**Hand-over note: tilting turntable for bench welding**

I visited two shops that weld flanges and brackets to tube. They turn the work by hand and stop every quarter turn, and each restart shows in the seam. They want a motor-driven welding positioner for the bench, with a foot pedal and a chuck, so that both hands stay with the torch. We expect to sell 600 a year.

What it must do:
- Offer a 330 mm table for M12 clamping bolts. Their 200 and 300 mm chucks fix with three M8 screws, on 100 and 120 mm circles.
- Carry 220 kg with the table flat, and 100 kg with it upright, centred 100 mm off its face.
- Tilt 90 degrees toward the welder and at least 40 degrees away. They reset it a few times a day.
- Turn both ways at up to 5 rpm, with the speed shown. Off-centre work asks up to 85 N m, in short runs, two hours a day.
- Hold the work still when the pedal is let go or the power fails.
- Let work 500 mm across turn clear of bench and frame on the upright table.
- Return 100 A from the turning table to their welding lead, which has a 35-50 twist-lock plug.
- Come with a 200 mm chuck, closed by hand, for round work of 10 to 120 mm.

Where it lives: indoors, among spatter and grinding dust, on 240 V, 50 Hz from an AS/NZS 3112 outlet. Pedal and panel controls may carry no mains. It may take 450 mm of bench width and 600 mm of depth, cords and pedal aside, with the flat table no higher than 500 mm. Two people lift it, so 50 kg at most with chuck and pedal. The bench may be drilled.

The maker is a sheet-metal and machining shop. Its lathe can't swing a disc as wide as this table, and its deburring trough is too short for frame pieces.

**Design reasoning**

**Where the tilt axis goes**

Pivots level with the table face would keep the tilting moment low. But their uprights would have to stand outside the 330 mm disc, where 500 mm work hits them. So the uprights go underneath, 195 mm apart inside, and the drive and spindle stack up between pivot and table. That puts the face 135 mm above the tilt axis.

The upright load then asks 981 N × (135 + 100) mm = 230 N m. The table and its hub add about 15, so the tilt must hold 245 N m. Work seated on the chuck's jaw steps, 50 mm up, brings it to about 305.

The axis lies 315 mm above the bench. The feet are 45 mm high, which leaves 270 mm below the axis for work of 250 mm radius. The flat table stands at 450 mm.

**The reducer is the cradle**

A welded yoke round the gearbox would add width and mass. Instead, two 18 mm cheeks of S235 are screwed to the sides of a size 040 worm reducer, with four M8 screws each. The clamp sits on the right, so that cheek passes the whole moment: 305 N m / (4 × 46 mm) = 1.7 kN a screw. At class 8.8 each clamps with about 16 kN, so a friction of 0.15 holds 2.4.

C45 trunnions turn in 20 mm composite bushes. The flat load puts 59% of its 2,160 N on the right one: 1,276 N / (20 × 11.5 mm) = 5.5 MPa. Upright, the clamp's reaction governs: 305 N m / 53 mm = 5.8 kN, or 25 MPa. Such bushes bear about 140.

**Turning slowly and staying put**

A spur or planetary drive would leave off-centre work hanging on a brake alone. A one-start worm with 40 teeth has a lead angle of 4.3 degrees. It passes an estimated 38% from rest, and below half the load can't drive it back.

A 24 V, 125 W DC motor at 1,800 rpm, with a 9:1 gearhead, gives 1,800 / (9 × 40) = 5 rpm. It makes 0.102 N m an ampere. At the starting limit of 6.7 A the table gets 0.102 × 6.7 × 360 × 0.94 × 0.38 = 88 N m, against the 85 asked. The reducer is rated at 55 N m for continuous duty, so 85 is for short runs only.

From full speed the worm alone doesn't stop such a load. It then passes an estimated 47 to 54%, and above half the load can drive it on, with up to 85 × (2 - 1 / 0.54) / 360 = 0.035 N m at the motor. So the motor has a spring-applied brake of 1 N m behind its rear bearing, which the pedal's loop holds off. I estimate 0.06 s for it to close and 0.16 to stop the rotor. The table, at 30 degrees a second, runs on by 1.8 + 2.4 = 4.2 degrees.

**A load too far out for the reducer's shaft**

The simplest spindle is an 18 mm shaft running straight up out of the reducer. At the reducer's end face it would see 981 N × 196 mm / 573 mm³ = 336 MPa, reversed every turn.

So the spindle has its own housing on the output flange, with two 30 x 55 x 17 taper roller bearings back to back. Above them the spindle is 30 mm thick, and at its key seat it bears 981 N × 143 mm / 2,290 mm³ = 61 MPa, or 83 with the chuck. It is of 42CrMo4, which when tempered endures about 180 reversed at such a notch. The reducer's shaft now passes torque alone. Two spacers and a picked shim set the preload.

**Enough friction from one hand**

A pin or toothed ring would hold, but only at fixed angles. A lever squeezing the side plate alone has two friction faces. With 100 N, 60 mm out on an M10 lever with a needle thrust bearing, the squeeze is about 5.4 kN. Two faces at 53 mm radius hold 2 × 5,400 × 0.15 × 0.053 = 86 N m, far too little.

Six spring-steel lamellae, hooked to the frame, alternate with six steel discs on the cradle's clamp pad. That makes 14 faces and 600 N m dry, or 400 if oil brings friction down to 0.10. The lamellae are cut from hardened strip, since the strip beside their slot carries an estimated 380 MPa.

The pad's nose runs in an arc slot in the right plate, and the slot's ends stop the tilt at -45 and +90 degrees. The tie rod that anchors the lamellae lies where both motor and brush gear swing past it. The motor clears it by 3 mm at -45 degrees.

**Welding current past the bearings**

A return clamp on the work would wind up its cable, and current through the rollers would pit them. A 32 x 20 mm copper-graphite brush rubs on a plain steel ring under the table instead. At 100 A it carries 100 / 6.4 = 16 A/cm². A spring presses it with 18 N.

The ring hangs 16 mm below the table, so the brush crosses no slot and M12 nuts fit in between. Holder and socket stand on phenolic laminate. A 13 mm lead loops round the high tie rod to the socket, with slack for the tilt. The socket faces left. Facing the welder, it would leave 78 mm to the face of the upright table, too little for a straight plug and the bend of its lead.

**Electrics in a shut box**

Vents would let in grinding dust. The box of 1.5 mm DC01 has none, and a potted supply gives its heat to the wall and the side plate. Mains ends at that supply, so panel, pedal and motor have 24 V at most. The pedal's loop also runs through the direction switch. Open either, and motor and control are dead and the brake closes. The motor cable arches up from the box with slack, and the pedal lead runs in 2 m of conduit.

**What 600 a year asks of the pieces**

That number doesn't pay for press tools. The side plates are laser-cut from 4 mm S235, with folded flanges for stiffness. The feet are 40 x 40 x 3 tube, sawn at 45 degrees so that a spanner reaches the anchor bolts through the open ends. These pieces are too long for the trough, so the edges that a hand meets are broken 0.4 mm on the mill.

The table is laser-cut and then milled, since the lathe can't swing it. Hub, housing, bosses and rods are turned from bar.

The chuck body is sand-cast iron, turned and milled. Its jaws are case-hardened 16MnCr5, ground on the guides. A three-start scroll moves them 30 mm a turn, so that two short handles close it quickly without a key.

**Assembly and service**

The left frame is built first. The cradle slides into it, lamellae and discs are stacked in turn, and the right frame closes the pack. Spring and brush, table, socket and box follow.

The table comes off by one M10 screw, reached through its 30 mm bore. As the brush wears, two M5 screws are loosened and its plate is moved up, by as much as 24 mm.

**Check against the brief**

- Table, bolts and chuck circles: met, with 14 mm slots and tapped M8 holes on both circles.
- 220 kg flat and 100 kg upright: to be tested. The links worked out above have margin, but the reducer's aluminium case has no rating as a cradle, so its stress must be worked out first. Upright, the load's centre lies 25 mm ahead of the feet, so they must be bolted down.
- Tilt: the range is met, -45 to +90 degrees. Resetting it safely under load is missed, for the reason given below.
- Speed: 5 rpm both ways with a display; to be tested under load.
- 85 N m: to be tested. 88 from rest is a thin margin, and at full speed, where the current limit falls to 5.3 A, an estimated 85 leaves none. Both are above the reducer's continuous rating. A size 050 would last longer. Before release the drive needs one, and a stronger supply for a higher current limit.
- Holding still: met, at rest by the worm and the clamp, and from full speed by the motor's brake, which has 1 N m against the load's 0.035. How far an off-centre load runs on before it stands, an estimated 4 degrees, is to be tested.
- 500 mm work: met, with 20 mm to spare over the feet and 14 mm in front of the toggle. Their welding lead fits as it is, since its straight plug stands out to the left, clear of the work and of the chuck's handles.
- 100 A: to be tested. The brush is rated at 120 A, but the current also crosses the clamped faces of the hub. Blackening would add resistance there, so the hub is left bright.
- Chuck: met, 6 to 140 mm.
- Mains: met, with an AS/NZS 3112 plug, a supply for 100 to 240 V, and 24 V at most in pedal and front panel. Of the controls, only the switch at the inlet, on the back, carries mains. Dust: to be tested; the box has no vents, but its cover has no gasket either, and needs one. Spatter: not shown. The socket has a roof, but the open rubber leads need sleeves that resist it.
- Size: met so far, 403 wide, 545 deep and 450 high. The tilt drive and the larger reducer may add 47 mm of width, 55 of depth and 50 of height at most.
- Mass: 40.6 kg is the aim with the chuck. With pedal and cables I estimate 45.6, to be weighed, which leaves 4.4 for the tilt drive and for what the larger reducer and supply add. Whether a drive for 305 N m can be that light is still to be shown.

A loaded table must be held by hand or hoist while the clamp is loose, and may swing down on the welder. Before release the tilt needs a self-locking hand drive that bears the 305 N m alone. Its gear, its mass and a place for it beside the clamp and the control box have still to be worked out, and the model doesn't have it.

Weak spots that stay open: the table isn't insulated from the frame, so a return lead clipped to the bench would still send current through the bearings. The hub must be insulated from the spindle. There is no stop button besides the pedal; one must be added to the pedal's loop.

design.py (build123d, millimetres) builds the pieces and their assembly, and ends with product, the parts list, where each made piece names the folder of its shop programs. Its other words: bodies: what moves as one, the first standing still; joins: how the copies of a body hold; joints: a tree, each at 0 in the pose drawn; after: joints that move first; holds_by: the pair that keeps a setting, or hand, or load; stops: copies that meet at the end of a range; couples: gears, screws, belts and cables; followers: pushed along until they touch; springs: their two ends; cables: drawn only; order: each copy with the way it comes from, and how far; show: about six seconds of the product at work; comes_out: pulls right out; beside: lies by the product; carries: the load of its use; yearly: how many are made in a year; spec: the ratings, loads, sizes and flows of such a product; turn: leaves its place by turning; drives: what moves each axis; tools: tool points with their payload; unit: two parts of one bought reducer or screw. Part 1 of 4:

FILE: design.py
"""Benchtop tilting welding positioner: 330 mm table, 220 kg flat and 100 kg upright, with pedal and chuck."""
import math
from functools import cache

from build123d import *


# ---- Standard sizes
PITCH = {3: 0.5, 4: 0.7, 5: 0.8, 6: 1, 8: 1.25, 10: 1.5}  # ISO 261 coarse
TAP_DRILL = {3: 2.5, 4: 3.3, 5: 4.2, 6: 5, 8: 6.8, 10: 8.5}
CLEAR = {3: 3.4, 4: 4.5, 5: 5.5, 6: 6.6, 8: 9, 10: 11}  # ISO 273 medium
CAP_HEAD = {4: (7, 3), 5: (8.5, 4), 6: (10, 5), 8: (13, 6)}  # ISO 4762: head, key
SUNK_HEAD = {3: (6.72, 2), 4: (8.96, 2.5), 5: (11.2, 3), 10: (22.4, 6)}  # ISO 10642: head, key
PAN_HEAD = {3: (5.6, 2.4), 4: (8, 3.1)}  # ISO 7045: head, height
NUT = {3: (5.5, 2.4), 4: (7, 3.2), 5: (8, 4.7), 8: (13, 6.8)}  # ISO 4032: flats, height
WASHER = {4: (4.3, 9, 0.8), 5: (5.3, 10, 1), 6: (6.4, 12, 1.6), 8: (8.4, 16, 1.6)}  # ISO 7089
LOCK_WASHER = (4.1, 7.6, 0.9)  # DIN 127 B, M4
EDGE = 0.5  # chamfer of turned edges, and lead-in of fits
BREAK = 0.4  # chamfer of the sawn and laser-cut edges of the frame, whose pieces are too long to be tumbled
PRESS = 0.04  # interference of a pressed seat
SLIP = 0.04  # play of a register or a journal, taken off the shaft

# ---- Axes
TILT_Z, TABLE_Z = 315, 450
TILT_RANGE = (-45, 90)  # +90 turns the table toward the operator
FACE = TABLE_Z - TILT_Z

# ---- Frame
FRAME_X = -16.5  # the frame's middle, from the table axis
FOOT_W, FOOT_WALL, FOOT_R, FOOT_L, FOOT_MITRE, FOOT_GAUGE = 40, 3, 4, 420, 45, 180
PAD_L, PAD_T, PAD_R = 50, 5, 2
PAD_HOLE = 16
ANCHOR_D, ANCHOR_IN = 11, 15
PLATE_T, PLATE_BEND_R, PLATE_FLANGE, PLATE_SCREW = 4, 4, 26, 4
PLATE_BASE_W, PLATE_HEAD_R, PLATE_LEAN, PLATE_FLANGE_L = 180, 75, 3.5, 245
LEAD_FLANGE_L = 175  # the left plate's rear flange ends under the welding lead
PLATE_DROP = TILT_Z - PAD_T - FOOT_W  # from the pivot down to the foot
ROD_D, ROD_L, ROD_SCREW, ROD_THREAD = 20, 195, 8, 18
HIGH_ROD = (20, 213)  # y, z: brush and motor both swing past it
RODS = [(-68, 64), (68, 64), HIGH_ROD]
LEFT_X, RIGHT_X = FRAME_X - ROD_L / 2 - PLATE_T, FRAME_X + ROD_L / 2 + PLATE_T  # outer faces of the side plates

# ---- Tilt pivots and clamp
BOSS_D, BOSS_T, BOSS_SPIGOT_D, BOSS_SPIGOT_L, BOSS_PCD, BOSS_SCREW = 60, 11, 28, 3.5, 42, 6
PIVOT_HOLE = BOSS_SPIGOT_D + 0.3
CAP_D, CAP_T = 54, 6
BUSH_D, BUSH_OD, BUSH_L, BUSH_FLANGE_D, BUSH_WALL = 20, 23, 11.5, 30, 1.5  # ISO 3547 flanged bush
CHEEK_T, CHEEK_H, CHEEK_L, CHEEK_FRONT, CHEEK_NOSE_R = 18, 80, 90, 50, 18
CHEEK_HOLES, CHEEK_SCREW, CHEEK_BORE_D, CHEEK_BORE_L = (70, 60), 8, 14, 9
COLLAR_D, LEFT_COLLAR, RIGHT_COLLAR, COLLAR_RECESS_D, COLLAR_SINK = 30, 11.2, 2, 31, 3  # the clamp places the cradle, which can float 0.8 to the left and 1.5 to the right
JOURNAL_L, JOURNAL_PLAY, TRUNNION_SEAT_D, TRUNNION_SEAT_L = 14, 0.08, 22, 14
CLAMP_R, CLAMP_SCREW, CLAMP_SLOT_W = 53, 10, 16.8  # the arc slot ends at the two stops
CLAMP_D, CLAMP_PAD_T, CLAMP_NOSE_D, CLAMP_SEAT_D, CLAMP_SEAT_L, CLAMP_THREAD = 36, 3.4, 16, 20, 17.5, 17
CLAMP_WASHER_D, CLAMP_WASHER_T, CLAMP_HOLE, CLAMP_RECESS_D, CLAMP_RECESS_L = 32, 6, 10.5, 17, 1.5  # the recess takes the nose when the pack is thin
LAMELLAE, LAMELLA_T, LAMELLA_HUB_D, LAMELLA_EYE_D, LAMELLA_PLAY, DISC_T = 6, 1, 84, 34, 0.06, 0.6  # a steel disc follows each lamella
LAMELLA_SLOT_W, LAMELLA_HOLES = 17.4, (46, 76)  # the holes screw it to the mill's table
CLAMP_NOSE_L = LAMELLAE * (LAMELLA_T + DISC_T) + PLATE_T
LEVER_L, LEVER_HUB_D, LEVER_CORE_D, LEVER_HUB_H, LEVER_RISE, LEVER_STUD = 78, 24, 16, 28, 44, 20
THRUST_RING = (10.2, LEVER_HUB_D, 2)  # the lever bears on a needle cage AXK 1024, between a pressure ring and the stud's collar
LEVER_SEAT = 3 * THRUST_RING[2]

# ---- Worm reducer, size 040, about its output axis at the worm's height; ordered with tapped mounting holes and a 15 mm input
CENTRES, WHEEL_TEETH, MODULE, WHEEL_W = 40, 40, 1.5, 16  # one-start worm
CASE_LEFT, CASE_RIGHT, CASE_HALF_Y, CASE_HALF_Z, RAIL_H = -71.5, 50, 50, 35.5, 13.5
OUT_FACE, OUT_FLANGE_D, OUT_SPIGOT_D, OUT_END, OUT_PCD, OUT_BORE = 36.5, 87, 60, 39, 75, 18
IN_FACE, IN_FLANGE, IN_RECESS_D, IN_HOLES = 70, 66, 50, 48
LUG_X, LUG_Z = (-55, 41), 30  # holes in the front lugs
WHEEL_BEARING, FRONT_BEARING, REAR_BEARING = (30, 55, 13), (17, 40, 12), (25, 47, 12)  # 6006, 6203, 6005
WHEEL_BEARING_Z, FRONT_BEARING_Y, REAR_BEARING_Y, IN_SEAL_Y, SEAL_W = 18, -41, 38, 55, 7
CIRCLIP_T, CIRCLIP_GROOVE_W, CIRCLIP_HOLE = 1.75, 1.85, 2.5  # DIN 472; one outside each of the worm's bearings takes its thrust
FRONT_CIRCLIP, REAR_CIRCLIP = (42.5, 3.9, 5.8, 7), (49.5, 4.4, 6.4, 7.3)  # for bores of 40 and 47: groove, width, lug, gap
FRONT_CIRCLIP_Y, REAR_CIRCLIP_Y = FRONT_BEARING_Y - CIRCLIP_T, REAR_BEARING_Y + REAR_BEARING[2] + CIRCLIP_T  # their outer faces

# ---- Gearmotor, 90 mm frame
MOTOR_W, GEARHEAD_L, MOTOR_FLANGE_T, MOTOR_CAN_L, MOTOR_CAP_L = 90, 65, 10, 108, 26
MOTOR_CAN_BORE = 77  # the can's wall carries the magnets' flux
MOTOR_PCD, MOTOR_OFFSET, MOTOR_PILOT_D, MOTOR_PILOT_L, MOTOR_SHAFT_D, MOTOR_SHAFT_L = 104, 18, 34, 7, 15, 38
MOTOR_RPM, FIRST_STAGE, SECOND_STAGE = 1800, (0.7, 14, 42), (0.8, 16, 48)  # module, teeth of pinion and wheel
GEAR_ROOM, SECOND_Z, FIRST_Z, STACK_Z, COMMUTATOR_D, COMMUTATOR_Z = 22, (22.1, 40), (45, 55), (96, 161), 28, 190
MOTOR_BEARING, MOTOR_BEARING_Z = (12, 32, 10), (67, 198)  # 6201
BRAKE_D, BRAKE_L, BRAKE_ROOM, BRAKE_DISC = 56, 30, (50, 6.4), (46, 6)  # between the rear bearing and the speed pickup; room and disc: diameter, length
ADAPTER_T, ADAPTER_SPIGOT_L, ADAPTER_R, ADAPTER_BORE_D, ADAPTER_BORE_L = 16, 3, 4, 11, 7
MOTOR_Y = IN_FACE + ADAPTER_T

# ---- Spindle, heights above the tilt axis
TAPER_D, TAPER_OD, TAPER_T, TAPER_CUP_T = 30, 55, 17, 13  # ISO 355 bearing 32006
HOUSING_D, HOUSING_FLANGE_D, HOUSING_FLANGE_T, HOUSING_SHOULDER_D, HOUSING_REGISTER_L = 64, 88, 10, 48, 3.5
CUP_SEAT_D, CONE_SEAT_D = TAPER_OD - PRESS, TAPER_D + PRESS / 2  # P7 and n6
SPACER_D, SPACER_L, SHIM = 36, 4.5, (30.1, 42, 1)  # DIN 988; 1 to 1.8 thick, picked to the bearings for 0.03 of preload
SPINDLE_END, SPINDLE_COLLAR_D, SPINDLE_COLLAR_T, SPINDLE_TOP, SPINDLE_SCREW, SPINDLE_THREAD = -35, 38, 5, 114, 10, 21
LOWER_CONE = 45
LOWER_CUP = LOWER_CONE + TAPER_T
UPPER_CUP = LOWER_CUP + 2 * SPACER_L + SHIM[2]
HUB_Z = UPPER_CUP + TAPER_T
HOUSING_TOP = HUB_Z + 1 + SEAL_W
DRIVE_KEY, HUB_KEY, MOTOR_KEY = (6, 6, 56, 3.5), (8, 7, 20, 4), (5, 5, 20, 3)  # DIN 6885 A: width, height, length, depth in the shaft
DRIVE_KEY_Z, HUB_KEY_Z, MOTOR_KEY_Z = 0, 102, 27
HUB_BOSS_D, HUB_D, HUB_FLANGE_T, HUB_SPIGOT_D, HUB_SPIGOT_L, HUB_PCD, HUB_SCREW = 45, 90, 16, 50, 2.5, 78, 6
HUB_WELL_D, HUB_WELL_Z, HUB_WASHER_D, HUB_WASHER_T, HUB_PLAY = 40, 115, 39, 7.5, 0.1

# ---- Table
TABLE_D, TABLE_T, TABLE_BORE, TABLE_CHAMFER = 330, 15, 30, 1
SLOT_W, SLOT_IN, SLOT_OUT, SLOTS = 14, 54, 126, 6
CHUCK_CIRCLES, CHUCK_SCREW = [(100, 30), (120, 20)], 8  # circle and first angle, for 200 and 300 mm chucks
TABLE_RECESS_L, TABLE_THREAD = 3, 9.5
TABLE_UNDER = FACE - TABLE_T
COLLECTOR_D, COLLECTOR_T, COLLECTOR_BORE = 180, 6, HUB_BOSS_D + 0.3  # M12 heads and nuts pass between it and the table
TRACK_Z = TABLE_UNDER - HUB_FLANGE_T - COLLECTOR_T  # the face that the brush runs on

# ---- Earth brush, x and height above the tilt axis
BRACKET_T, BRACKET_X, BRACKET_Z = 6, (-64, 49), (16, 78)
BRACKET_CREST, BRACKET_WINDOW, BRACKET_NUT_HOLE, BRACKET_NOTCH = (-30, 32, 92), (38, 18), (23, 54), (26, 14)  # air round the live screws
INSULATOR_T, INSULATOR_X, INSULATOR_Z, INSULATOR_NOTCH = 4, (-45, 39), (-11, 73), (-24, 42)
ADJUST_X, ADJUST_Z, ADJUST_L = (-16, 29), 27, 24  # slots that follow the brush's wear
STUD_AT, STUD_SCREW, LUG_T, CABLE_LUG_TURN = (-34.5, 60), 8, 2.5, 52
STUD_NUT_T = 4  # the lugs are clamped on this nut, not on the laminate
BRUSH_X, BRUSH_W, BRUSH_T, BRUSH_L, BRUSH_PLAY = 6.5, 32, 20, 73, 0.3  # IEC 60136 section
HOLDER_W, HOLDER_T, HOLDER_H, HOLDER_BACK, HOLDER_Z, HOLDER_SCREWS = 40, 28, 36, 4.5, 53, 20
SEAT_W, SEAT_T, SEAT_TOP, SEAT_BOTTOM, SEAT_FOOT = 23, 2, 24, -25, 25
SEAT_SCREWS, SEAT_SCREWS_Z, SEAT_NUT_HOLE = 12, -4, 4.2
GUIDE_D, GUIDE_L, GUIDE_THREAD = 15, 14, 7
SPRING_D, SPRING_WIRE, SPRING_COILS, SPRING_FREE = 20, 1.4, 8, 76  # 18 N, which is 28 kPa on the brush
INSULATOR_Y = -CASE_HALF_Y - BRACKET_T - INSULATOR_T  # its front face
BRUSH_OUT = HOLDER_BACK + (BRUSH_T + BRUSH_PLAY) / 2  # the brush's middle, from that face
SPRING_L = TRACK_Z - BRUSH_L - SEAT_BOTTOM - SEAT_T

# ---- Welding socket
SOCKET_AT, SOCKET_HOLE, SOCKET_D, SOCKET_PIN = (-225, -17, 302), 31, 39, 13  # EN 60974-12, 35-50 twist lock; it faces left, so that a straight plug clears the work
BLOCK_T, BLOCK_W, BLOCK_H, BLOCK_AT, BLOCK_SCREWS, BLOCK_SINK = 10, 44, 70, (-50, 293), [(-61, 267), (-39, 267)], 3
REST_SCREW = 8  # the insulator stands on this screw's head, which so takes the weight of the welding lead
REST_AT = (-57, BLOCK_AT[1] - (BLOCK_H + CAP_HEAD[REST_SCREW][0]) / 2)
MOUNT_T, MOUNT_BEND_R, MOUNT_H, MOUNT_LEFT, MOUNT_ROOF_W, MOUNT_ROOF_L, MOUNT_EAR_L = 3, 2.5, 50, 8.5, 67, 55, 20
MOUNT_FRONT, MOUNT_TOP, MOUNT_FACE_W = 28, 28, 51  # from the socket to the wall before it and to the roof's top; width of the socket's face
MOUNT_RIGHT = LEFT_X - BLOCK_T - SOCKET_AT[0]
MOUNT_SCREWS = [(-40, -15.5), (-40, 15.5)]  # y and z from the socket

# ---- Control box, about the middle of its top
BOX_W, BOX_H, BOX_T = 100, 147, 1.5
BOX_L, BOX_RETURN = 200, 18
BOX_BEND = 2 * BOX_T  # outside radius
BOX_AT = (LEFT_X - BOX_W / 2, 6, 226)  # the chuck's handles pass in front of the toggle
KNOB_AT, TOGGLE_AT, DISPLAY_AT = (-19.5, -44), (19.5, -44), (0, -100)  # x, z on the front
POT_HOLE, POT_TAB, TOGGLE_HOLE, DISPLAY_CUT, LEGEND_T = 8.3, 11.5, 12.2, 45, 0.5  # IEC 61554 48 x 48 cut-out
INLET_AT, INLET_CUT, INLET_SCREWS = (-18, -57), (27.5, 47.5), 40  # IEC 60320 C14, x, z on the back
MOTOR_GLAND_AT, PEDAL_GLAND_AT, MOTOR_GLAND, PEDAL_GLAND = (-6, 68), (-22, 65), 12, 16  # x, y in top and bottom
BOX_SCREWS = [(y, z) for y in (-61, 39) for z in (-25, -120)]  # y, z in the right wall
COVER_SCREWS = [(y, z) for y in (-75, 75) for z in (-11, 11 - BOX_H)]
EARTH_AT, HEAD_HOLE, CLINCH_HOLE, STANDOFF_HOLE, STANDOFF_L = (-58, -57), 15, 5.4, 4.2, 10
BOOT_WALL, BOOT_SPAN, BOOT_NECK_D, BOOT_NECK_L = 1.5, (-2, -50), 12, 7  # the inlet's insulating boot, inside sizes
BOOT_GRIP = 0.75  # the boot is moulded this much smaller all round than the inlet's body
BOARD_AT, BOARD_L, BOARD_W, BOARD_T, BOARD_R, BOARD_HOLES, BOARD_HOLE = (34, -105), 116, 40, 1.6, 2, (108, 32), 3.2
PLUGS = {"supply": (44, 13), "motor": (16, 13), "speed": (-42, 6), "pickup": (-41, 15), "pedal": (35, -10.5)}  # middle of each socket on the board
SUPPLY_AT, SUPPLY_SIZE, SUPPLY_BASE, SUPPLY_HOLES = (32, -57), (100, 52, 30), (128, 2), (116, 36)  # case, base plate and its holes
SUPPLY_SOCKETS = {"mains": 16, "output": 40}  # along the case
POWER_PITCH, MOTOR_PITCH, SIGNAL_PITCH, SUPPLY_SOCKET_H = 3.96, 5.5, 2.5, 8  # JST VH, the two rows of a Molex Mini-Fit Jr., JST XH

# ---- Foot switch, about the middle of its front edge
PEDAL_AT, PEDAL_TURN = (-433, -291.5, 0), -11
PEDAL_W, PEDAL_L, PEDAL_FOOT, PEDAL_T = 77, 194, 4, 6
WELL_W, WELL_Y, WELL_TOP, WELL_WALL = 68, (88, 168), 62, 3
TREADLE_Y, TREADLE_Z, TREADLE_T, TREADLE_RIBS, TREADLE_RIB_PITCH, TREADLE_RIB_ANGLE = (6, 80), 47, 3, 10, 8, 20
TREADLE_PIVOT, TREADLE_PIN_D, TREADLE_DROP, TONGUE_Z = (112, 26), 6, 11, (41, 45)
TREADLE_SPRING_Y, TREADLE_POST_D, PLUNGER_AT, PEDAL_ENTRY_Z = 70, 11, (0, 99, 40.2), 36
HOOD_FRONT, HOOD_BACK = (-12, (72, 6), (66, 105), (43, 116)), (86, (63, 11), (59, 97), (40, 110))  # y, then hem, shoulder and top
HOOD_WALL, HOOD_SCREWS, HOOD_SEAT_Z = 3, [(x, y) for x in (-29, 29) for y in (103, 161)], 80
CONDUIT_D, CONDUIT_ROOT_D, CONDUIT_BORE, CONDUIT_PITCH = 13, 10.6, 9, 3.6
COIL_AT, COIL_R, COIL_L, COIL_LAPS, COIL_RISE = (-184, 250), 38, 130, 3, 14  # the conduit is 2 m long, so that the pedal can stand on the floor

# ---- Chuck, lying on the bench
CHUCK_AT, CHUCK_TURN = (-470, 260, 0), 5
CHUCK_D, CHUCK_BORE, CHUCK_PCD, CHUCK_H = 200, 80, 100, 67.5
CHUCK_BASE_D, CHUCK_BASE_T, CHUCK_BASE_PCD, CHUCK_HUB_D, CHUCK_THREAD = 138, 6, 97, 118, 12
CHUCK_UNDER, CHUCK_TOP, CHUCK_WAY_TOP, CHUCK_SEAT_Z, CHUCK_DRAFT, CHUCK_SCREW_L = 24.2, 38, 43, 18, 2, 30  # heights
WAY_W, WAY_SLOPE = 46, 45
JAW_L, JAW_W, JAW_STEP_L, JAW_LOW, JAW_TIP_R, JAW_NOSE, JAW_HOLES, JAW_HOLE_D = 100, 20, 37, 50, 22, 5, (50, 72), 5
JAW_WAIST, JAW_GROOVE, JAW_ROOT_R, JAW_Z, JAW_PLAY, JAW_ROOM, JAW_HOLE_L = 14, (10, 16), 0.5, 20.4, 0.1, 0.6, 10
TEETH, TOOTH_T, TOOTH_H, TOOTH_R, TOOTH_LEAN = 9, 4.9, 4.2, 50, 4.2  # both flanks are arcs, so that the jaws can be reversed
SCROLL_D, SCROLL_T, SCROLL_PLAY, SCROLL_LANDS = 196, 18, 0.15, (62, 95)  # radii at the ends of a land
SCROLL_PITCH, SCROLL_STARTS, LAND_W, LAND_H = 10, 3, 4.8, 4
SCROLL_LEAD = SCROLL_STARTS * SCROLL_PITCH
HANDLE_W, HANDLE_T, HANDLE_IN, HANDLE_OUT, HANDLE_SCREWS, HANDLE_TURN = 24, 5, 70, 193, (78, 91), -9
HANDLE_THREAD, HANDLE_SPARE_PITCHES, HANDLE_PLAY, BASE_SCREW_SINK, SCROLL_COLLAR_T = 6.1, 1.5, 0.1, 0.3, 2

X, Y, Z = Vector(1, 0, 0), Vector(0, 1, 0), Vector(0, 0, 1)
UP, DOWN = (Align.CENTER, Align.CENTER, Align.MIN), (Align.CENTER, Align.CENTER, Align.MAX)


# ======== Helpers
def on(at, z, x=None):
    """A place whose z axis points along z."""
    return Plane(origin=at, z_dir=z, x_dir=x).location


def polar(r, angle):
    return r * math.cos(math.radians(angle)), r * math.sin(math.radians(angle))


def circle_of(d, count, first=0):
    return [polar(d / 2, first + 360 * k / count) for k in range(count)]


def corners(w, h):
    return [(x * w / 2, y * h / 2) for x, y in ((1, 1), (-1, 1), (-1, -1), (1, -1))]


def middle(span):
    return (span[0] + span[1]) / 2


def width(span):
    return span[1] - span[0]


def section(*points, plane=Plane.XZ):
    """A closed outline, by default a half section to revolve about z."""
    with BuildSketch(plane) as sketch:
        Polygon(*points, align=None)
    return sketch.sketch


def block(x, y, z, mode=Mode.ADD):
    with Locations((middle(x), middle(y), middle(z))):
        Box(abs(width(x)), abs(width(y)), abs(width(z)), mode=mode)


def disc(d, z0, z1, mode=Mode.ADD):
    with Locations((0, 0, (z0 + z1) / 2)):
        Cylinder(d / 2, abs(z1 - z0), mode=mode)


def bore(d, z0, z1):
    disc(d, z0, z1, Mode.SUBTRACT)


def tapped(size, depth, spare=3):
    """A blind thread down from the current places, drilled some pitches deeper."""
    bore(size, 0, -depth)
    bore(TAP_DRILL[size], 0, -depth - spare * PITCH[size])


def countersunk(size, depth, sunk=0):
    """A hole down from the current places for an ISO 10642 screw, whose head lies so far under the face."""
    head = SUNK_HEAD[size][0]
    bore(CLEAR[size], 0, -depth)
    Cone(0, head / 2 + sunk, head / 2 + sunk, align=DOWN, mode=Mode.SUBTRACT)


def rims(part, *rings):
    """The round edges about the z axis that have these (diameter, z)."""
    rounds = [e for e in part.edges().filter_by(GeomType.CIRCLE) if math.hypot(e.arc_center.X, e.arc_center.Y) < 1e-3]
    return [e for e in rounds if any(abs(2 * e.radius - d) < 1e-3 and abs(e.arc_center.Z - z) < 1e-3 for d, z in rings)]


def fold(at, out, up, t, r, height=0):
    """The section of a square bend and its leg: the sheet's outer face ends at "at", runs on along "out" and turns toward "up"."""
    with BuildSketch(Plane(origin=at, x_dir=out, z_dir=Vector(out).cross(Vector(up)))) as sketch:
        with Locations((0, r + t)):
            Circle(r + t)
            Circle(r, mode=Mode.SUBTRACT)
        Rectangle(r + t, r + t, align=Align.MIN, mode=Mode.INTERSECT)
        if height:
            with Locations((r, r + t)):
                Rectangle(t, height - r - t, align=Align.MIN)
    return sketch.sketch


def key_seat(key, shaft_d, z, side):
    """The outline of a DIN 6885 A key's seat, on the floor of the seat, on that side of a shaft along z."""
    with BuildSketch(Plane(origin=side * (shaft_d / 2 - key[3]) + Z * z, x_dir=Z, z_dir=side)) as sketch:
        SlotOverall(key[2], key[0])
    return sketch.sketch


def keyway_top(key, shaft_d):
    return shaft_d / 2 - key[3] + key[1] + 0.3


# ======== Frame
def foot_tube(short=0, inset=0):
    """The sawn tube, so much shorter at each end, and its wall so much thinner from each side."""
    with BuildPart() as tube:
        with BuildSketch(Plane.XZ):
            for depth, mode in ((inset, Mode.ADD), (FOOT_WALL - inset, Mode.SUBTRACT)):
                RectangleRounded(FOOT_W - 2 * depth, FOOT_W - 2 * depth, FOOT_R - depth, mode=mode)
        extrude(amount=FOOT_L / 2, both=True)
        low = FOOT_L / 2 - short
        high = low - FOOT_W * math.tan(math.radians(FOOT_MITRE))
        mitres = section((-low, -FOOT_W / 2), (low, -FOOT_W / 2), (high, FOOT_W / 2), (-high, FOOT_W / 2), plane=Plane.YZ)
        extrude(mitres, amount=FOOT_W, both=True, mode=Mode.INTERSECT)
    return tube.part


def make_foot():
    tube, land = foot_tube(short=BREAK), foot_tube(inset=BREAK)
    with BuildPart() as foot:
        add(tube)
        for end in (0, -1):  # the mitres, with their edges broken
            loft([part.faces().sort_by(Axis.Y).filter_by(Face.inner_wires)[end] for part in (tube, land)], ruled=True)
        with Locations(*[(0, side * (FOOT_L / 2 - ANCHOR_IN), -FOOT_W / 2) for side in (-1, 1)]):
            bore(ANCHOR_D, 0, FOOT_WALL)
    return foot.part


def make_foot_pad():
    with BuildPart() as pad:
        with BuildSketch():
            with Locations((0, PAD_L / 2 - ANCHOR_IN)):
                RectangleRounded(FOOT_W, PAD_L, PAD_R)
            Circle(PAD_HOLE / 2, mode=Mode.SUBTRACT)
        extrude(amount=PAD_T)
    return pad.part


def side_plate(flanges):
    """Outer face on z = 0, pivot at the origin, y up; the flanges at -x and +x have these lengths, and point toward +z."""
    bend = PLATE_T + PLATE_BEND_R
    heels = [Location((side * (PLATE_BASE_W / 2 - bend), -PLATE_DROP), side * PLATE_LEAN) for side in (-1, 1)]
    with BuildPart() as plate:
        with BuildSketch():
            Circle(PLATE_HEAD_R)
            Trapezoid(PLATE_BASE_W, PLATE_DROP, 90 - PLATE_LEAN, align=(Align.CENTER, Align.MAX))
            for side, heel, length in zip((-1, 1), heels, flanges):
                with Locations(heel * Pos(side * bend, length / 2)):
                    Rectangle(2 * bend, length + 2 * PLATE_T, mode=Mode.SUBTRACT)
                with Locations(heel * Pos(0, length + PLATE_T / 2)):  # bend relief
                    SlotOverall(2 * PLATE_T + 1, PLATE_T, mode=Mode.SUBTRACT)
            Circle(PIVOT_HOLE / 2, mode=Mode.SUBTRACT)
            with Locations(*circle_of(BOSS_PCD, 3, 90)):
                Circle(CLEAR[BOSS_SCREW] / 2, mode=Mode.SUBTRACT)
        extrude(amount=PLATE_T)
        for side, heel, length in zip((-1, 1), heels, flanges):
            flange = heel * fold((0, length / 2, 0), X * side, Z, PLATE_T, PLATE_BEND_R, PLATE_FLANGE)
            extrude(flange, amount=length / 2, both=True)
    return plate.part


def left_plate_threads():
    """The threads that take the control box and the socket insulator, as size and place."""
    small = [(BOX_AT[1] + y, BOX_AT[2] + z) for y, z in BOX_SCREWS] + BLOCK_SCREWS
    return [(size, (y, z - TILT_Z)) for size, places in ((PLATE_SCREW, small), (REST_SCREW, [REST_AT])) for y, z in places]


def head_rim(plate, z):
    """The edges round a side plate's head on the face at that height, from one flange's notch to the other's."""
    face = max(plate.faces().filter_by(Plane.XY).filter_by_position(Axis.Z, z - 0.1, z + 0.1), key=lambda face: face.area)
    lean = math.tan(math.radians(PLATE_LEAN))
    return face.outer_wire().edges().filter_by(lambda edge: all(abs(p.X) > PLATE_BASE_W / 2 - (p.Y + PLATE_DROP) * lean - 0.1 for p in (edge @ 0, edge @ 1)))


def flange_tips(plate):
    return [face.outer_wire() for face in plate.faces().filter_by(Plane.XY).group_by(Axis.Z)[-1]]


def handled_edges(plate):
    """The cut edges of a side plate that a hand meets."""
    return [*head_rim(plate, 0), *head_rim(plate, PLATE_T), *[edge for tip in flange_tips(plate) for edge in tip.edges()]]


def left_plate_blank():
    """Cut, folded and tapped."""
    with BuildPart() as plate:
        add(side_plate((PLATE_FLANGE_L, LEAD_FLANGE_L)))
        with Locations(*[(y, z - TILT_Z) for y, z in RODS]):
            bore(CLEAR[ROD_SCREW], 0, PLATE_T)
        for size, at in left_plate_threads():
            with Locations(at):
                bore(size, 0, PLATE_T)
    return plate.part


def make_left_side_plate():
    with BuildPart() as plate:
        add(left_plate_blank())
        chamfer(handled_edges(plate), BREAK)
    return plate.part


def clamp_track(inset=0):
    """The arc that the clamp runs on, seen from inside the right side plate."""
    return CenterArc((0, 0), CLAMP_R, 180 - TILT_RANGE[1] + inset, width(TILT_RANGE) - 2 * inset, mode=Mode.PRIVATE)


def right_plate_blank():
    """Cut and folded."""
    with BuildPart() as plate:
        add(side_plate((PLATE_FLANGE_L, PLATE_FLANGE_L)))
        with BuildSketch():
            with Locations(*[(-y, z - TILT_Z) for y, z in RODS]):
                Circle(CLEAR[ROD_SCREW] / 2)
            SlotArc(clamp_track(math.degrees((CLAMP_SLOT_W - CLAMP_NOSE_D + SLIP) / 2 / CLAMP_R)), CLAMP_SLOT_W)
        extrude(amount=PLATE_T, mode=Mode.SUBTRACT)
    return plate.part


def open_rims(plate):
    """The pivot's hole and the arc slot, on the right plate's outer face; boss and clamp cover them on the inner one."""
    return plate.faces().sort_by(Axis.Z)[0].inner_wires().sort_by(SortBy.LENGTH)[-2:]


def make_right_side_plate():
    with BuildPart() as plate:
        add(right_plate_blank())
        chamfer([*handled_edges(plate), *open_rims(plate).edges()], BREAK)
    return plate.part


def make_tie_rod():
    with BuildPart() as rod:
        disc(ROD_D, 0, ROD_L)
        chamfer(rod.edges().filter_by(GeomType.CIRCLE), EDGE)
        with Locations(on((0, 0, ROD_L), Z), on((0, 0, 0), -Z)):
            tapped(ROD_SCREW, ROD_THREAD)
    return rod.part


# ======== Tilt pivots and clamp
def make_pivot_boss():
    with BuildPart() as boss:
        disc(BOSS_D - LAMELLA_PLAY, 0, BOSS_T)
        disc(BOSS_SPIGOT_D, 0, -BOSS_SPIGOT_L)
        bore(BUSH_OD, -BOSS_SPIGOT_L, BOSS_T)
        chamfer(rims(boss, (BOSS_D - LAMELLA_PLAY, 0), (BOSS_D - LAMELLA_PLAY, BOSS_T), (BOSS_SPIGOT_D, -BOSS_SPIGOT_L), (BUSH_OD, BOSS_T)), EDGE)
        with Locations(*circle_of(BOSS_PCD, 3, 90)):
            bore(BOSS_SCREW, 0, BOSS_T)
    return boss.part


def make_pivot_cap():
    with BuildPart() as cap:
        disc(CAP_D, 0, CAP_T)
        chamfer(rims(cap, (CAP_D, CAP_T)), EDGE)
        with Locations(*circle_of(BOSS_PCD, 3, 90)):
            bore(CLEAR[BOSS_SCREW], 0, CAP_T)
    return cap.part


def cheek_holes():
    """The trunnion's seat and the four sunk screws of a cheek."""
    bore(TRUNNION_SEAT_D, 0, CHEEK_T)
    with Locations(*corners(*CHEEK_HOLES)):
        bore(CLEAR[CHEEK_SCREW], 0, CHEEK_T)
        bore(CHEEK_BORE_D, CHEEK_T, CHEEK_T - CHEEK_BORE_L)


def make_left_cheek():
    with BuildPart() as cheek:
        Box(CHEEK_L, CHEEK_H, CHEEK_T, align=UP)
        cheek_holes()
        chamfer(rims(cheek, (TRUNNION_SEAT_D, CHEEK_T)), EDGE)
    return cheek.part


def right_cheek_outline():
    """The nose carries the clamp, and is drawn in to pass the side plate's flanges."""
    tip, flat = CLAMP_R + CHEEK_NOSE_R, CHEEK_NOSE_R / 2
    return [(-CHEEK_FRONT, -CHEEK_H / 2), (CHEEK_FRONT, -CHEEK_H / 2), (tip, -flat), (tip, flat), (CHEEK_FRONT, CHEEK_H / 2), (-CHEEK_FRONT, CHEEK_H / 2)]


def make_right_cheek():
    with BuildPart() as cheek:
        extrude(section(*right_cheek_outline(), plane=Plane.XY), amount=CHEEK_T)
        cheek_holes()
        bore(COLLAR_RECESS_D, CHEEK_T, CHEEK_T - COLLAR_SINK)
        chamfer(rims(cheek, (TRUNNION_SEAT_D, CHEEK_T - COLLAR_SINK)), EDGE)
        with Locations((CLAMP_R, 0)):
            bore(CLAMP_SEAT_D, 0, CHEEK_T)
        chamfer([e for e in cheek.edges().filter_by(GeomType.CIRCLE).group_by(Axis.Z)[-1] if abs(e.arc_center.X - CLAMP_R) < 1e-3], EDGE)
    return cheek.part


def trunnion(collar):
    with BuildPart() as pin:
        disc(TRUNNION_SEAT_D + PRESS, 0, -TRUNNION_SEAT_L)
        disc(COLLAR_D, 0, collar)
        disc(BUSH_D - JOURNAL_PLAY, collar, collar + JOURNAL_L)
        chamfer(rims(pin, (TRUNNION_SEAT_D + PRESS, -TRUNNION_SEAT_L), (BUSH_D - JOURNAL_PLAY, collar + JOURNAL_L)), 2 * EDGE)
        chamfer(rims(pin, (COLLAR_D, collar)), EDGE)
    return pin.part


def make_left_trunnion():
    return trunnion(LEFT_COLLAR)


def make_right_trunnion():
    return trunnion(RIGHT_COLLAR)


def make_clamp_pad():
    """Pressed into the right cheek. Its nose carries the discs, meets the ends of the arc slot and takes the lever's stud."""
    nose = CLAMP_PAD_T + CLAMP_NOSE_L
    with BuildPart() as pad:
        disc(CLAMP_SEAT_D + PRESS, 0, -CLAMP_SEAT_L)
        disc(CLAMP_D, 0, CLAMP_PAD_T)
        disc(CLAMP_NOSE_D - SLIP, CLAMP_PAD_T, nose)
        chamfer(rims(pad, (CLAMP_SEAT_D + PRESS, -CLAMP_SEAT_L)), 2 * EDGE)
        chamfer(rims(pad, (CLAMP_D, 0), (CLAMP_D, CLAMP_PAD_T), (CLAMP_NOSE_D - SLIP, nose)), EDGE)
        with Locations((0, 0, nose)):
            tapped(CLAMP_SCREW, CLAMP_THREAD)
    return pad.part


LAMELLA_EYE = Vector(-HIGH_ROD[0], HIGH_ROD[1] - TILT_Z)
LAMELLA_ARM = Location((0, 0), math.degrees(math.atan2(LAMELLA_EYE.Y, LAMELLA_EYE.X)))


def lamella_seats(stock=0):
    """The bore on the pivot boss and the eye on the high tie rod, which is a bright bar."""
    with BuildSketch() as sketch:
        Circle(BOSS_D / 2 - stock)
        with Locations(LAMELLA_ARM * Pos(LAMELLA_EYE.length, 0)):
            SlotCenterToCenter(2, ROD_D + LAMELLA_PLAY - 2 * stock)
    return sketch.sketch


def lamella_holes():
    return [LAMELLA_EYE.normalized() * r for r in LAMELLA_HOLES]


def make_clamp_lamella(stock=0):
    """Floats between two discs; the pivot boss centres it, and its eye keeps it from turning."""
    lean = math.degrees(math.acos((LAMELLA_HUB_D - LAMELLA_EYE_D) / 2 / LAMELLA_EYE.length))
    flank = [Vector(polar(LAMELLA_HUB_D / 2, lean)), X * LAMELLA_EYE.length + polar(LAMELLA_EYE_D / 2, lean)]
    with BuildPart() as lamella:
        with BuildSketch() as sketch:
            Circle(LAMELLA_HUB_D / 2)
            with Locations(LAMELLA_ARM):
                Polygon(*[(p.X, -p.Y) for p in flank], *flank[::-1], align=None)
            with Locations(LAMELLA_EYE):
                Circle(LAMELLA_EYE_D / 2)
            SlotArc(clamp_track(), CLAMP_D)
            for end in (0, 1):  # the notches beside the track's two ends
                fillet(sketch.vertices().sort_by_distance(clamp_track(-20) @ end)[0], 4)
            SlotArc(clamp_track(-1), LAMELLA_SLOT_W, mode=Mode.SUBTRACT)
            with Locations(*lamella_holes()):
                Circle(CLEAR[6] / 2, mode=Mode.SUBTRACT)
        extrude(amount=LAMELLA_T)
        extrude(lamella_seats(stock), amount=LAMELLA_T, mode=Mode.SUBTRACT)
    return lamella.part


def make_clamp_disc():
    with BuildPart() as clamp_disc:
        disc(CLAMP_D, 0, DISC_T)
        bore(CLAMP_NOSE_D, 0, DISC_T)
    return clamp_disc.part


def make_clamp_washer():
    with BuildPart() as washer:
        disc(CLAMP_WASHER_D, 0, CLAMP_WASHER_T)
        bore(CLAMP_HOLE, 0, CLAMP_WASHER_T)
        bore(CLAMP_RECESS_D, 0, CLAMP_RECESS_L)
        chamfer(rims(washer, (CLAMP_WASHER_D, CLAMP_WASHER_T)), EDGE)
    return washer.part


# ======== Drive, spindle and table
def adapter_outline():
    with BuildSketch() as sketch:
        span = (-IN_FLANGE / 2, MOTOR_OFFSET + MOTOR_W / 2)
        with Locations((middle(span), 0)):
            RectangleRounded(width(span), MOTOR_W, ADAPTER_R)
    return sketch.sketch


def motor_holes():
    return [(MOTOR_OFFSET + x, y) for x, y in circle_of(MOTOR_PCD, 4, 45)]


def make_motor_adapter():
    """About the worm's axis; z = 0 seats on the reducer."""
    with BuildPart() as adapter:
        extrude(adapter_outline(), amount=ADAPTER_T)
        disc(IN_RECESS_D - SLIP, 0, -ADAPTER_SPIGOT_L)
        bore(MOTOR_PILOT_D, -ADAPTER_SPIGOT_L, ADAPTER_T)
        chamfer(rims(adapter, (IN_RECESS_D - SLIP, -ADAPTER_SPIGOT_L), (MOTOR_PILOT_D, ADAPTER_T)), EDGE)
        with Locations(*corners(IN_HOLES, IN_HOLES)):
            bore(CLEAR[6], 0, ADAPTER_T)
            bore(ADAPTER_BORE_D, ADAPTER_T, ADAPTER_T - ADAPTER_BORE_L)
        with Locations(*motor_holes()):
            bore(6, 0, ADAPTER_T)
    return adapter.part


def make_spindle_housing():
    """z = 0 seats on the reducer's output flange."""
    top, lower, upper = HOUSING_TOP - OUT_FACE, LOWER_CUP - OUT_FACE, UPPER_CUP - OUT_FACE
    with BuildPart() as housing:
        disc(HOUSING_FLANGE_D, 0, HOUSING_FLANGE_T)
        disc(HOUSING_D, HOUSING_FLANGE_T, top)
        bore(OUT_SPIGOT_D, 0, HOUSING_REGISTER_L)
        bore(CUP_SEAT_D, 0, lower)
        bore(HOUSING_SHOULDER_D, lower, upper)
        bore(CUP_SEAT_D, upper, top)
        chamfer(rims(housing, (HOUSING_FLANGE_D, 0), (HOUSING_FLANGE_D, HOUSING_FLANGE_T), (HOUSING_D, top), (OUT_SPIGOT_D, 0), (CUP_SEAT_D, HOUSING_REGISTER_L), (CUP_SEAT_D, top)), EDGE)
        with Locations(*circle_of(OUT_PCD, 4, 45)):
            bore(CLEAR[6], 0, HOUSING_FLANGE_T)
    return housing.part


def make_spindle():
    """z = 0 lies on the tilt axis."""
    collar = LOWER_CONE - SPINDLE_COLLAR_T
    with BuildPart() as spindle:
        disc(OUT_BORE - SLIP, SPINDLE_END, collar)
        disc(SPINDLE_COLLAR_D, collar, LOWER_CONE)
        disc(CONE_SEAT_D, LOWER_CONE, HUB_Z - 1)
        revolve(section((0, HUB_Z - 1), (CONE_SEAT_D / 2, HUB_Z - 1), ((TAPER_D - SLIP) / 2, HUB_Z), (0, HUB_Z)), Axis.Z)
        disc(TAPER_D - SLIP, HUB_Z, SPINDLE_TOP)
        chamfer(rims(spindle, (OUT_BORE - SLIP, SPINDLE_END)), 2 * EDGE)
        chamfer(rims(spindle, (TAPER_D - SLIP, SPINDLE_TOP), (SPINDLE_COLLAR_D, collar)), EDGE)
        extrude(key_seat(DRIVE_KEY, OUT_BORE, DRIVE_KEY_Z, X), amount=OUT_BORE, mode=Mode.SUBTRACT)
        extrude(key_seat(HUB_KEY, TAPER_D, HUB_KEY_Z, X), amount=TAPER_D, mode=Mode.SUBTRACT)
        with Locations((0, 0, SPINDLE_TOP)):
            tapped(SPINDLE_SCREW, SPINDLE_THREAD)
    return spindle.part


def make_bearing_spacer():
    """One stands on each cone, inside its cage; the shim that sets the play lies between the two."""
    with BuildPart() as spacer:
        disc(SPACER_D, 0, SPACER_L)
        bore(TAPER_D + 0.2, 0, SPACER_L)
        chamfer(rims(spacer, (SPACER_D, SPACER_L)), EDGE)
    return spacer.part


def make_table_hub():
    """z = 0 seats on the upper bearing."""
    face, well = TABLE_UNDER - HUB_Z, HUB_WELL_Z - HUB_Z
    top = face + HUB_SPIGOT_L
    with BuildPart() as hub:
        disc(HUB_BOSS_D, 0, face - HUB_FLANGE_T)
        disc(HUB_D, face - HUB_FLANGE_T, face)
        disc(HUB_SPIGOT_D - HUB_PLAY, face, top)
        bore(TAPER_D, 0, top)
        bore(HUB_WELL_D, well, top)
        chamfer(rims(hub, (HUB_BOSS_D, 0), (TAPER_D, 0), (HUB_D, face - HUB_FLANGE_T), (HUB_D, face), (HUB_SPIGOT_D - HUB_PLAY, top)), EDGE)
        block((0, keyway_top(HUB_KEY, TAPER_D)), (-HUB_KEY[0] / 2, HUB_KEY[0] / 2), (0, well), Mode.SUBTRACT)
        with Locations(*circle_of(HUB_PCD, 6)):
            bore(CLEAR[HUB_SCREW], face - HUB_FLANGE_T, face)
    return hub.part


def make_hub_washer():
    with BuildPart() as washer:
        disc(HUB_WASHER_D, 0, HUB_WASHER_T)
        chamfer(rims(washer, (HUB_WASHER_D, HUB_WASHER_T), (HUB_WASHER_D, 0)), EDGE + 0.3)
        with Locations((0, 0, HUB_WASHER_T)):
            countersunk(SPINDLE_SCREW, HUB_WASHER_T)
    return washer.part


def chuck_holes():
    return [at for d, first in CHUCK_CIRCLES for at in circle_of(d, 3, first)]


def table_slots():
    with BuildSketch() as sketch:
        with PolarLocations((SLOT_IN + SLOT_OUT) / 2, SLOTS):
            SlotOverall(SLOT_OUT - SLOT_IN, SLOT_W)
    return sketch.sketch


def make_table():
    """The face lies on z = 0."""
    with BuildPart() as table:
        disc(TABLE_D, 0, -TABLE_T)
        bore(TABLE_BORE, 0, -TABLE_T)
        bore(HUB_SPIGOT_D, -TABLE_T, TABLE_RECESS_L - TABLE_T)
        chamfer(rims(table, (TABLE_D, 0), (TABLE_D, -TABLE_T)), TABLE_CHAMFER)
        chamfer(rims(table, (TABLE_BORE, 0), (HUB_SPIGOT_D, -TABLE_T)), EDGE)
        extrude(table_slots(), amount=-TABLE_T, mode=Mode.SUBTRACT)
        chamfer(table.edges(Select.LAST).filter_by(Plane.XY), EDGE)
        with Locations(*chuck_holes()):
            bore(CHUCK_SCREW, 0, -TABLE_T)
        chamfer(table.edges(Select.LAST).filter_by(GeomType.CIRCLE).group_by(Axis.Z)[-1], EDGE)
        with Locations(*[on((x, y, -TABLE_T), -Z) for x, y in circle_of(HUB_PCD, 6)]):
            tapped(HUB_SCREW, TABLE_THREAD, 2)
    return table.part


def make_collector_ring():
    """Clamped under the hub's flange; the brush's unbroken track lies on z = 0."""
    with BuildPart() as collector:
        disc(COLLECTOR_D, 0, COLLECTOR_T)
        bore(COLLECTOR_BORE, 0, COLLECTOR_T)
        chamfer(collector.edges().filter_by(GeomType.CIRCLE), EDGE)
        with Locations(*circle_of(HUB_PCD, 6)):
            bore(CLEAR[HUB_SCREW], 0, COLLECTOR_T)
    return collector.part


# ======== Earth brush and welding socket
def make_brush_bracket():
    """Flat, with x and y as x and height on the cradle; z = 0 lies on the reducer."""
    with BuildPart() as bracket:
        with BuildSketch():
            with Locations((middle(BRACKET_X), middle(BRACKET_Z))):
                RectangleRounded(width(BRACKET_X), width(BRACKET_Z), 1)
            with Locations((middle(BRACKET_CREST), BRACKET_CREST[2])):
                RectangleRounded(width(BRACKET_CREST), width(BRACKET_Z), 4, align=(Align.CENTER, Align.MAX))
            for at, (w, h) in (((BRUSH_X, HOLDER_Z), BRACKET_WINDOW), ((BRUSH_X, SEAT_SCREWS_Z), BRACKET_NOTCH)):
                with Locations((at[0], at[1] + ADJUST_L / 2)):  # longer by the brush plate's travel
                    RectangleRounded(w, h + ADJUST_L, 4, mode=Mode.SUBTRACT)
            with Locations((STUD_AT[0], STUD_AT[1] - BRACKET_NUT_HOLE[0] / 2)):  # open at the top
                RectangleRounded(*BRACKET_NUT_HOLE, 8, align=(Align.CENTER, Align.MIN), mode=Mode.SUBTRACT)
            with Locations(*[(x, ADJUST_Z) for x in ADJUST_X]):
                Circle(5 / 2, mode=Mode.SUBTRACT)
        extrude(amount=BRACKET_T)
        with Locations(*[(x, LUG_Z, BRACKET_T) for x in LUG_X]):
            countersunk(5, BRACKET_T)
    return bracket.part


def brush_plate_outline():
    (left, right), (low, high), (notch_x, notch_z) = INSULATOR_X, INSULATOR_Z, INSULATOR_NOTCH
    with BuildSketch() as sketch:
        Polygon((notch_x, low), (right, low), (right, high), (left, high), (left, notch_z), (notch_x, notch_z), align=None)
        fillet(sketch.vertices().sort_by_distance((notch_x, notch_z, 0))[0], 2.5)
    return sketch.sketch


def brush_plate_slots():
    with BuildSketch() as sketch:
        with Locations(*[(x, ADJUST_Z - ADJUST_L / 2) for x in ADJUST_X]):
            SlotCenterToCenter(ADJUST_L, CLEAR[5], rotation=90)
    return sketch.sketch


def brush_plate_screws():
    """The places of the holder's M4 screws and of the spring seat's M3 screws, by size."""
    pairs = {4: (HOLDER_SCREWS, HOLDER_Z), 3: (SEAT_SCREWS, SEAT_SCREWS_Z)}
    return {size: [(BRUSH_X + side * gauge / 2, z) for side in (-1, 1)] for size, (gauge, z) in pairs.items()}


def make_brush_plate():
    with BuildPart() as plate:
        extrude(brush_plate_outline(), amount=INSULATOR_T)
        extrude(brush_plate_slots(), amount=INSULATOR_T, mode=Mode.SUBTRACT)
        with Locations(STUD_AT):
            bore(CLEAR[STUD_SCREW], 0, INSULATOR_T)
        for size, places in brush_plate_screws().items():
            with Locations(*[on((x, y, 0), -Z) for x, y in places]):
                countersunk(size, INSULATOR_T)
    return plate.part

def make_brush_holder():
    """The back lies on y = 0; the brush slides along z."""
    with BuildPart() as holder:
        with BuildSketch():
            Rectangle(HOLDER_W, HOLDER_T, align=(Align.CENTER, Align.MAX))
            with Locations((0, -BRUSH_OUT)):
                Rectangle(BRUSH_W + BRUSH_PLAY, BRUSH_T + BRUSH_PLAY, mode=Mode.SUBTRACT)
        extrude(amount=HOLDER_H / 2, both=True)
        with Locations(*[on((side * HOLDER_SCREWS / 2, 0, 0), Y) for side in (-1, 1)]):
            bore(4, 0, -HOLDER_BACK)
    return holder.part


def make_spring_seat():
    """The back lies on y = 0, the foot's underside on z = 0."""
    bend, height = 2 * SEAT_T, SEAT_TOP - SEAT_BOTTOM
    with BuildPart() as seat:
        block((-SEAT_W / 2, SEAT_W / 2), (-SEAT_T, 0), (bend, height))
        extrude(fold((0, 0, bend), -Z, -Y, SEAT_T, SEAT_T, SEAT_FOOT), amount=SEAT_W / 2, both=True)
        with Locations((0, -BRUSH_OUT)):
            bore(CLEAR[4], 0, SEAT_T)
        with Locations(*[on((side * SEAT_SCREWS / 2, 0, SEAT_SCREWS_Z - SEAT_BOTTOM), Y) for side in (-1, 1)]):
            bore(SEAT_NUT_HOLE, 0, -SEAT_T)
    return seat.part


def make_spring_guide():
    with BuildPart() as guide:
        disc(GUIDE_D, 0, GUIDE_L)
        chamfer(rims(guide, (GUIDE_D, GUIDE_L)), 3 * EDGE)
        with Locations(on((0, 0, 0), -Z)):
            tapped(4, GUIDE_THREAD)
    return guide.part


def make_brush_spring():
    return ring(SPRING_D - 2 * SPRING_WIRE, SPRING_D, SPRING_L)


def block_holes():
    """On the socket insulator: the screws into the side plate, and those that carry the socket bracket."""
    fixed = [(BLOCK_AT[0] - y, z - BLOCK_AT[1]) for y, z in BLOCK_SCREWS]
    live = [(BLOCK_AT[0] - SOCKET_AT[1] - y, SOCKET_AT[2] + z - BLOCK_AT[1]) for y, z in MOUNT_SCREWS]
    return fixed, live


def make_socket_insulator():
    """z = 0 lies on the side plate; the bracket's screws are sunk clear of it."""
    fixed, live = block_holes()
    with BuildPart() as insulator:
        Box(BLOCK_W, BLOCK_H, BLOCK_T, align=UP)
        with Locations(*[(x, y, BLOCK_T) for x, y in fixed]):
            countersunk(PLATE_SCREW, BLOCK_T)
        with Locations(*[on((x, y, 0), -Z) for x, y in live]):
            countersunk(5, BLOCK_T, BLOCK_SINK)
    return insulator.part


def make_socket_bracket():
    """About the socket's centre on the left face. A wall before the socket and a roof keep spatter off its back."""
    t, bend, half, roof_end = MOUNT_T, MOUNT_T + MOUNT_BEND_R, MOUNT_H / 2, MOUNT_LEFT + MOUNT_ROOF_W
    shoulder = MOUNT_TOP - bend
    with BuildPart() as bracket:
        with BuildSketch(Plane.XZ.offset(MOUNT_FRONT)):
            Polygon((bend, -half), (MOUNT_RIGHT - bend, -half), (MOUNT_RIGHT - bend, half), (roof_end, half), (roof_end, shoulder), (bend, shoulder), align=None)
            with Locations((roof_end + t / 2, half - t)):  # bend relief
                SlotOverall(5 * t, t, rotation=90, mode=Mode.SUBTRACT)
        extrude(amount=-t)
        extrude(fold((bend, -MOUNT_FRONT, (shoulder - half) / 2), -X, Y, t, MOUNT_BEND_R, MOUNT_FACE_W), amount=(shoulder + half) / 2, both=True)
        extrude(fold((MOUNT_LEFT + MOUNT_ROOF_W / 2, -MOUNT_FRONT, shoulder), Z, Y, t, MOUNT_BEND_R, MOUNT_ROOF_L), amount=MOUNT_ROOF_W / 2, both=True)
        extrude(fold((MOUNT_RIGHT - bend, t - MOUNT_FRONT, 0), X, -Y, t, MOUNT_BEND_R, MOUNT_EAR_L + t), amount=half, both=True)
        with Locations(on((0, 0, 0), -X)):
            bore(SOCKET_HOLE, 0, -t)
        with Locations(*[on((MOUNT_RIGHT, y, z), X) for y, z in MOUNT_SCREWS]):
            bore(CLEAR[5], 0, -t)
    return bracket.part


# ======== Control box
def wall_pattern(at, holes):
    return [(at[0] + y, at[1] + z) for y, z in corners(*holes)]


BOARD_POSTS, SUPPLY_STUDS = wall_pattern(BOARD_AT, BOARD_HOLES), wall_pattern(SUPPLY_AT, SUPPLY_HOLES)


def make_control_box():
    """Front, top and back, bent over their full width. The box has no vents, so filler wire, spatter and grinding dust stay out."""
    t, w, l = BOX_T, BOX_W / 2, BOX_L / 2
    with BuildPart() as box:
        block((-w, w), (BOX_BEND - l, l - BOX_BEND), (-t, 0))
        for side in (-1, 1):
            extrude(fold((0, side * (l - BOX_BEND), 0), Y * side, -Z, t, t, BOX_H), amount=w, both=True)
        fillet(box.edges().filter_by(Axis.Y).group_by(Axis.Z)[0], BOX_BEND)
        with Locations(MOTOR_GLAND_AT):
            bore(MOTOR_GLAND + 0.2, 0, -t)
        with BuildSketch(Plane.XZ.offset(l)):
            with Locations(KNOB_AT):
                Circle(POT_HOLE / 2)
                with Locations((POT_TAB, 0)):
                    Circle(1.5)
            with Locations(TOGGLE_AT):
                Circle(TOGGLE_HOLE / 2)
            with Locations(DISPLAY_AT):
                Rectangle(DISPLAY_CUT + 0.3, DISPLAY_CUT + 0.3)
        extrude(amount=-t, mode=Mode.SUBTRACT)
        with BuildSketch(Plane.XZ.offset(-l)):
            with Locations(INLET_AT):
                RectangleRounded(*INLET_CUT, 1, rotation=90)
                with GridLocations(0, INLET_SCREWS, 1, 2):
                    Circle(CLEAR[3] / 2)
        extrude(amount=t, mode=Mode.SUBTRACT)
    return box.part


def cover_nut_holes(row):
    """Holes for the clinch nuts of the cover's upper or lower screws."""
    with Locations(*[on((-BOX_W / 2, y, z), -X) for y, z in COVER_SCREWS[row::2]]):
        bore(CLINCH_HOLE, 0, -BOX_T)


def make_box_chassis():
    """Right wall and bottom, with a return for the cover; welded into the control box along all of its edges."""
    t, w, inner = BOX_T, BOX_W / 2, BOX_L / 2 - BOX_T
    with BuildPart() as chassis:
        block((w - t, w), (-inner, inner), (-t, BOX_BEND - BOX_H))
        fillet(chassis.edges().filter_by(Axis.X).group_by(Axis.Z)[-1], t)
        extrude(fold((w, 0, BOX_BEND - BOX_H), -Z, -X, t, t, BOX_W - BOX_BEND), amount=inner, both=True)
        extrude(fold((BOX_BEND - w, 0, -BOX_H), -X, Z, t, t, BOX_RETURN), amount=inner, both=True)
        with BuildSketch(Plane.YZ.offset(w)):
            with Locations(*BOX_SCREWS):
                Circle(CLEAR[PLATE_SCREW] / 2)
            with Locations(*BOARD_POSTS):
                Circle(STANDOFF_HOLE / 2)
            with Locations(EARTH_AT, *SUPPLY_STUDS):
                Circle(4 / 2)
            with Locations((HIGH_ROD[0] - BOX_AT[1], HIGH_ROD[1] - BOX_AT[2])):  # clears the tie rod's screw; the side plate shuts it
                Circle(HEAD_HOLE / 2)
        extrude(amount=-t, mode=Mode.SUBTRACT)
        cover_nut_holes(1)
        with Locations(PEDAL_GLAND_AT):
            bore(PEDAL_GLAND + 0.2, -BOX_H, t - BOX_H)
    return chassis.part


def make_cover_rail():
    """An angle under the box's top, for the cover's upper screws"""
    t, w, half = BOX_T, BOX_W / 2, BOX_L / 2 - BOX_BEND - BOX_T
    with BuildPart() as rail:
        block((BOX_BEND - w, BOX_RETURN - w), (-half, half), (-t, -2 * t))
        extrude(fold((BOX_BEND - w, 0, -t), -X, -Z, t, t, BOX_RETURN - t), amount=half, both=True)
        cover_nut_holes(0)
    return rail.part


def make_box_cover():
    with BuildPart() as cover:
        with BuildSketch():
            with Locations((0, -BOX_H / 2)):
                RectangleRounded(BOX_L, BOX_H, BOX_BEND)
            with Locations(*COVER_SCREWS):
                Circle(5 / 2, mode=Mode.SUBTRACT)
            with Locations((-EARTH_AT[0], EARTH_AT[1])):
                Circle(4 / 2, mode=Mode.SUBTRACT)
        extrude(amount=BOX_T)
    return cover.part


def make_control_board():
    with BuildPart() as board:
        with BuildSketch():
            RectangleRounded(BOARD_L, BOARD_W, BOARD_R)
            with Locations(*corners(*BOARD_HOLES)):
                Circle(BOARD_HOLE / 2, mode=Mode.SUBTRACT)
        extrude(amount=BOARD_T)
    return board.part


# ======== Chuck
def chuck_casting(stock=0):
    """The body before its ways and holes are cut; it parts at the flange's underside."""
    lean, under = math.tan(math.radians(CHUCK_DRAFT)), CHUCK_UNDER - stock
    top, low = CHUCK_WAY_TOP + stock, CHUCK_BASE_T - stock
    rim, hole, hub = CHUCK_D / 2 + stock, CHUCK_BORE / 2 - stock, CHUCK_HUB_D / 2 + stock
    flare = (top - CHUCK_TOP) / math.tan(math.radians(WAY_SLOPE))
    half = WAY_W / 2 - stock / math.tan(math.radians(WAY_SLOPE))
    rise, drop = (top - under) * lean * bool(stock), (under - low) * lean * bool(stock)
    with BuildPart() as body:
        disc(2 * (rim + rise), low, CHUCK_TOP)
        for k in range(3):
            way = section((-half - flare, CHUCK_TOP), (half + flare, CHUCK_TOP), (half, top), (-half, top), plane=Plane.YZ.rotated((0, 0, 120 * k)))
            extrude(way, amount=CHUCK_D, dir=polar(1, 120 * k))
        with BuildSketch(Plane.XZ) as drafted:
            Polygon((hole - rise + drop, low), (hub, low), (hub + drop, under), (rim + rise, under), (rim, top), (hole, top), (hole - rise, under), align=None)
            if stock:
                fillet(drafted.vertices().sort_by_distance((hub, under, 0))[0], 3)
        revolve(axis=Axis.Z, mode=Mode.INTERSECT)
    return body.part


def chuck_way():
    """Width and heights of a jaw's way: the guide, the gap between the tongues, and the room under them."""
    floor, under, over = JAW_Z - JAW_ROOM, JAW_Z + JAW_GROOVE[0] + JAW_PLAY, JAW_Z + JAW_GROOVE[1] - 2 * JAW_PLAY
    return [(JAW_W, (over, CHUCK_WAY_TOP)), (JAW_WAIST + JAW_ROOM, (under, over)), (JAW_W + JAW_ROOM, (floor, under))]


CHUCK_BOLTS, BASE_SCREWS = circle_of(CHUCK_PCD, 3, 60), circle_of(CHUCK_BASE_PCD, 3, 30)


def make_chuck_body():
    with BuildPart() as body:
        add(chuck_casting())
        with PolarLocations(0, 3):
            for w, z in chuck_way():
                block((0, CHUCK_D), (-w / 2, w / 2), z, Mode.SUBTRACT)
        with Locations(*CHUCK_BOLTS):
            bore(CLEAR[CHUCK_SCREW], CHUCK_BASE_T, CHUCK_TOP)
            bore(CHEEK_BORE_D, CHUCK_SEAT_Z, CHUCK_TOP)
        with Locations(*[on((x, y, CHUCK_BASE_T), -Z) for x, y in BASE_SCREWS]):
            tapped(5, CHUCK_THREAD)
    return body.part


def make_chuck_base():
    with BuildPart() as base:
        disc(CHUCK_BASE_D, 0, CHUCK_BASE_T)
        bore(CHUCK_BORE, 0, CHUCK_BASE_T)
        with Locations(*CHUCK_BOLTS):
            bore(CLEAR[CHUCK_SCREW], 0, CHUCK_BASE_T)
        with Locations(*[on((x, y, 0), -Z) for x, y in BASE_SCREWS]):
            countersunk(5, CHUCK_BASE_T, BASE_SCREW_SINK)
    return base.part


def scroll_point(r, side=0):
    """On a land's middle, or so far beside it."""
    angle = (r - JAW_TIP_R - JAW_L / 2 - SCROLL_PITCH / 2) / SCROLL_LEAD * 360
    return Vector(polar(r, angle)) + polar(side, angle - math.degrees(math.atan(SCROLL_LEAD / math.tau / r)))


def scroll_spiral(span, side=0):
    """The spiral between two radii, in arcs of about 30 degrees."""
    steps = 2 * math.ceil(width(span) / SCROLL_LEAD * 12)
    points = [scroll_point(span[0] + width(span) * k / steps, side) for k in range(steps + 1)]
    return Wire([Edge.make_three_point_arc(*points[k:k + 3]) for k in range(0, steps, 2)])
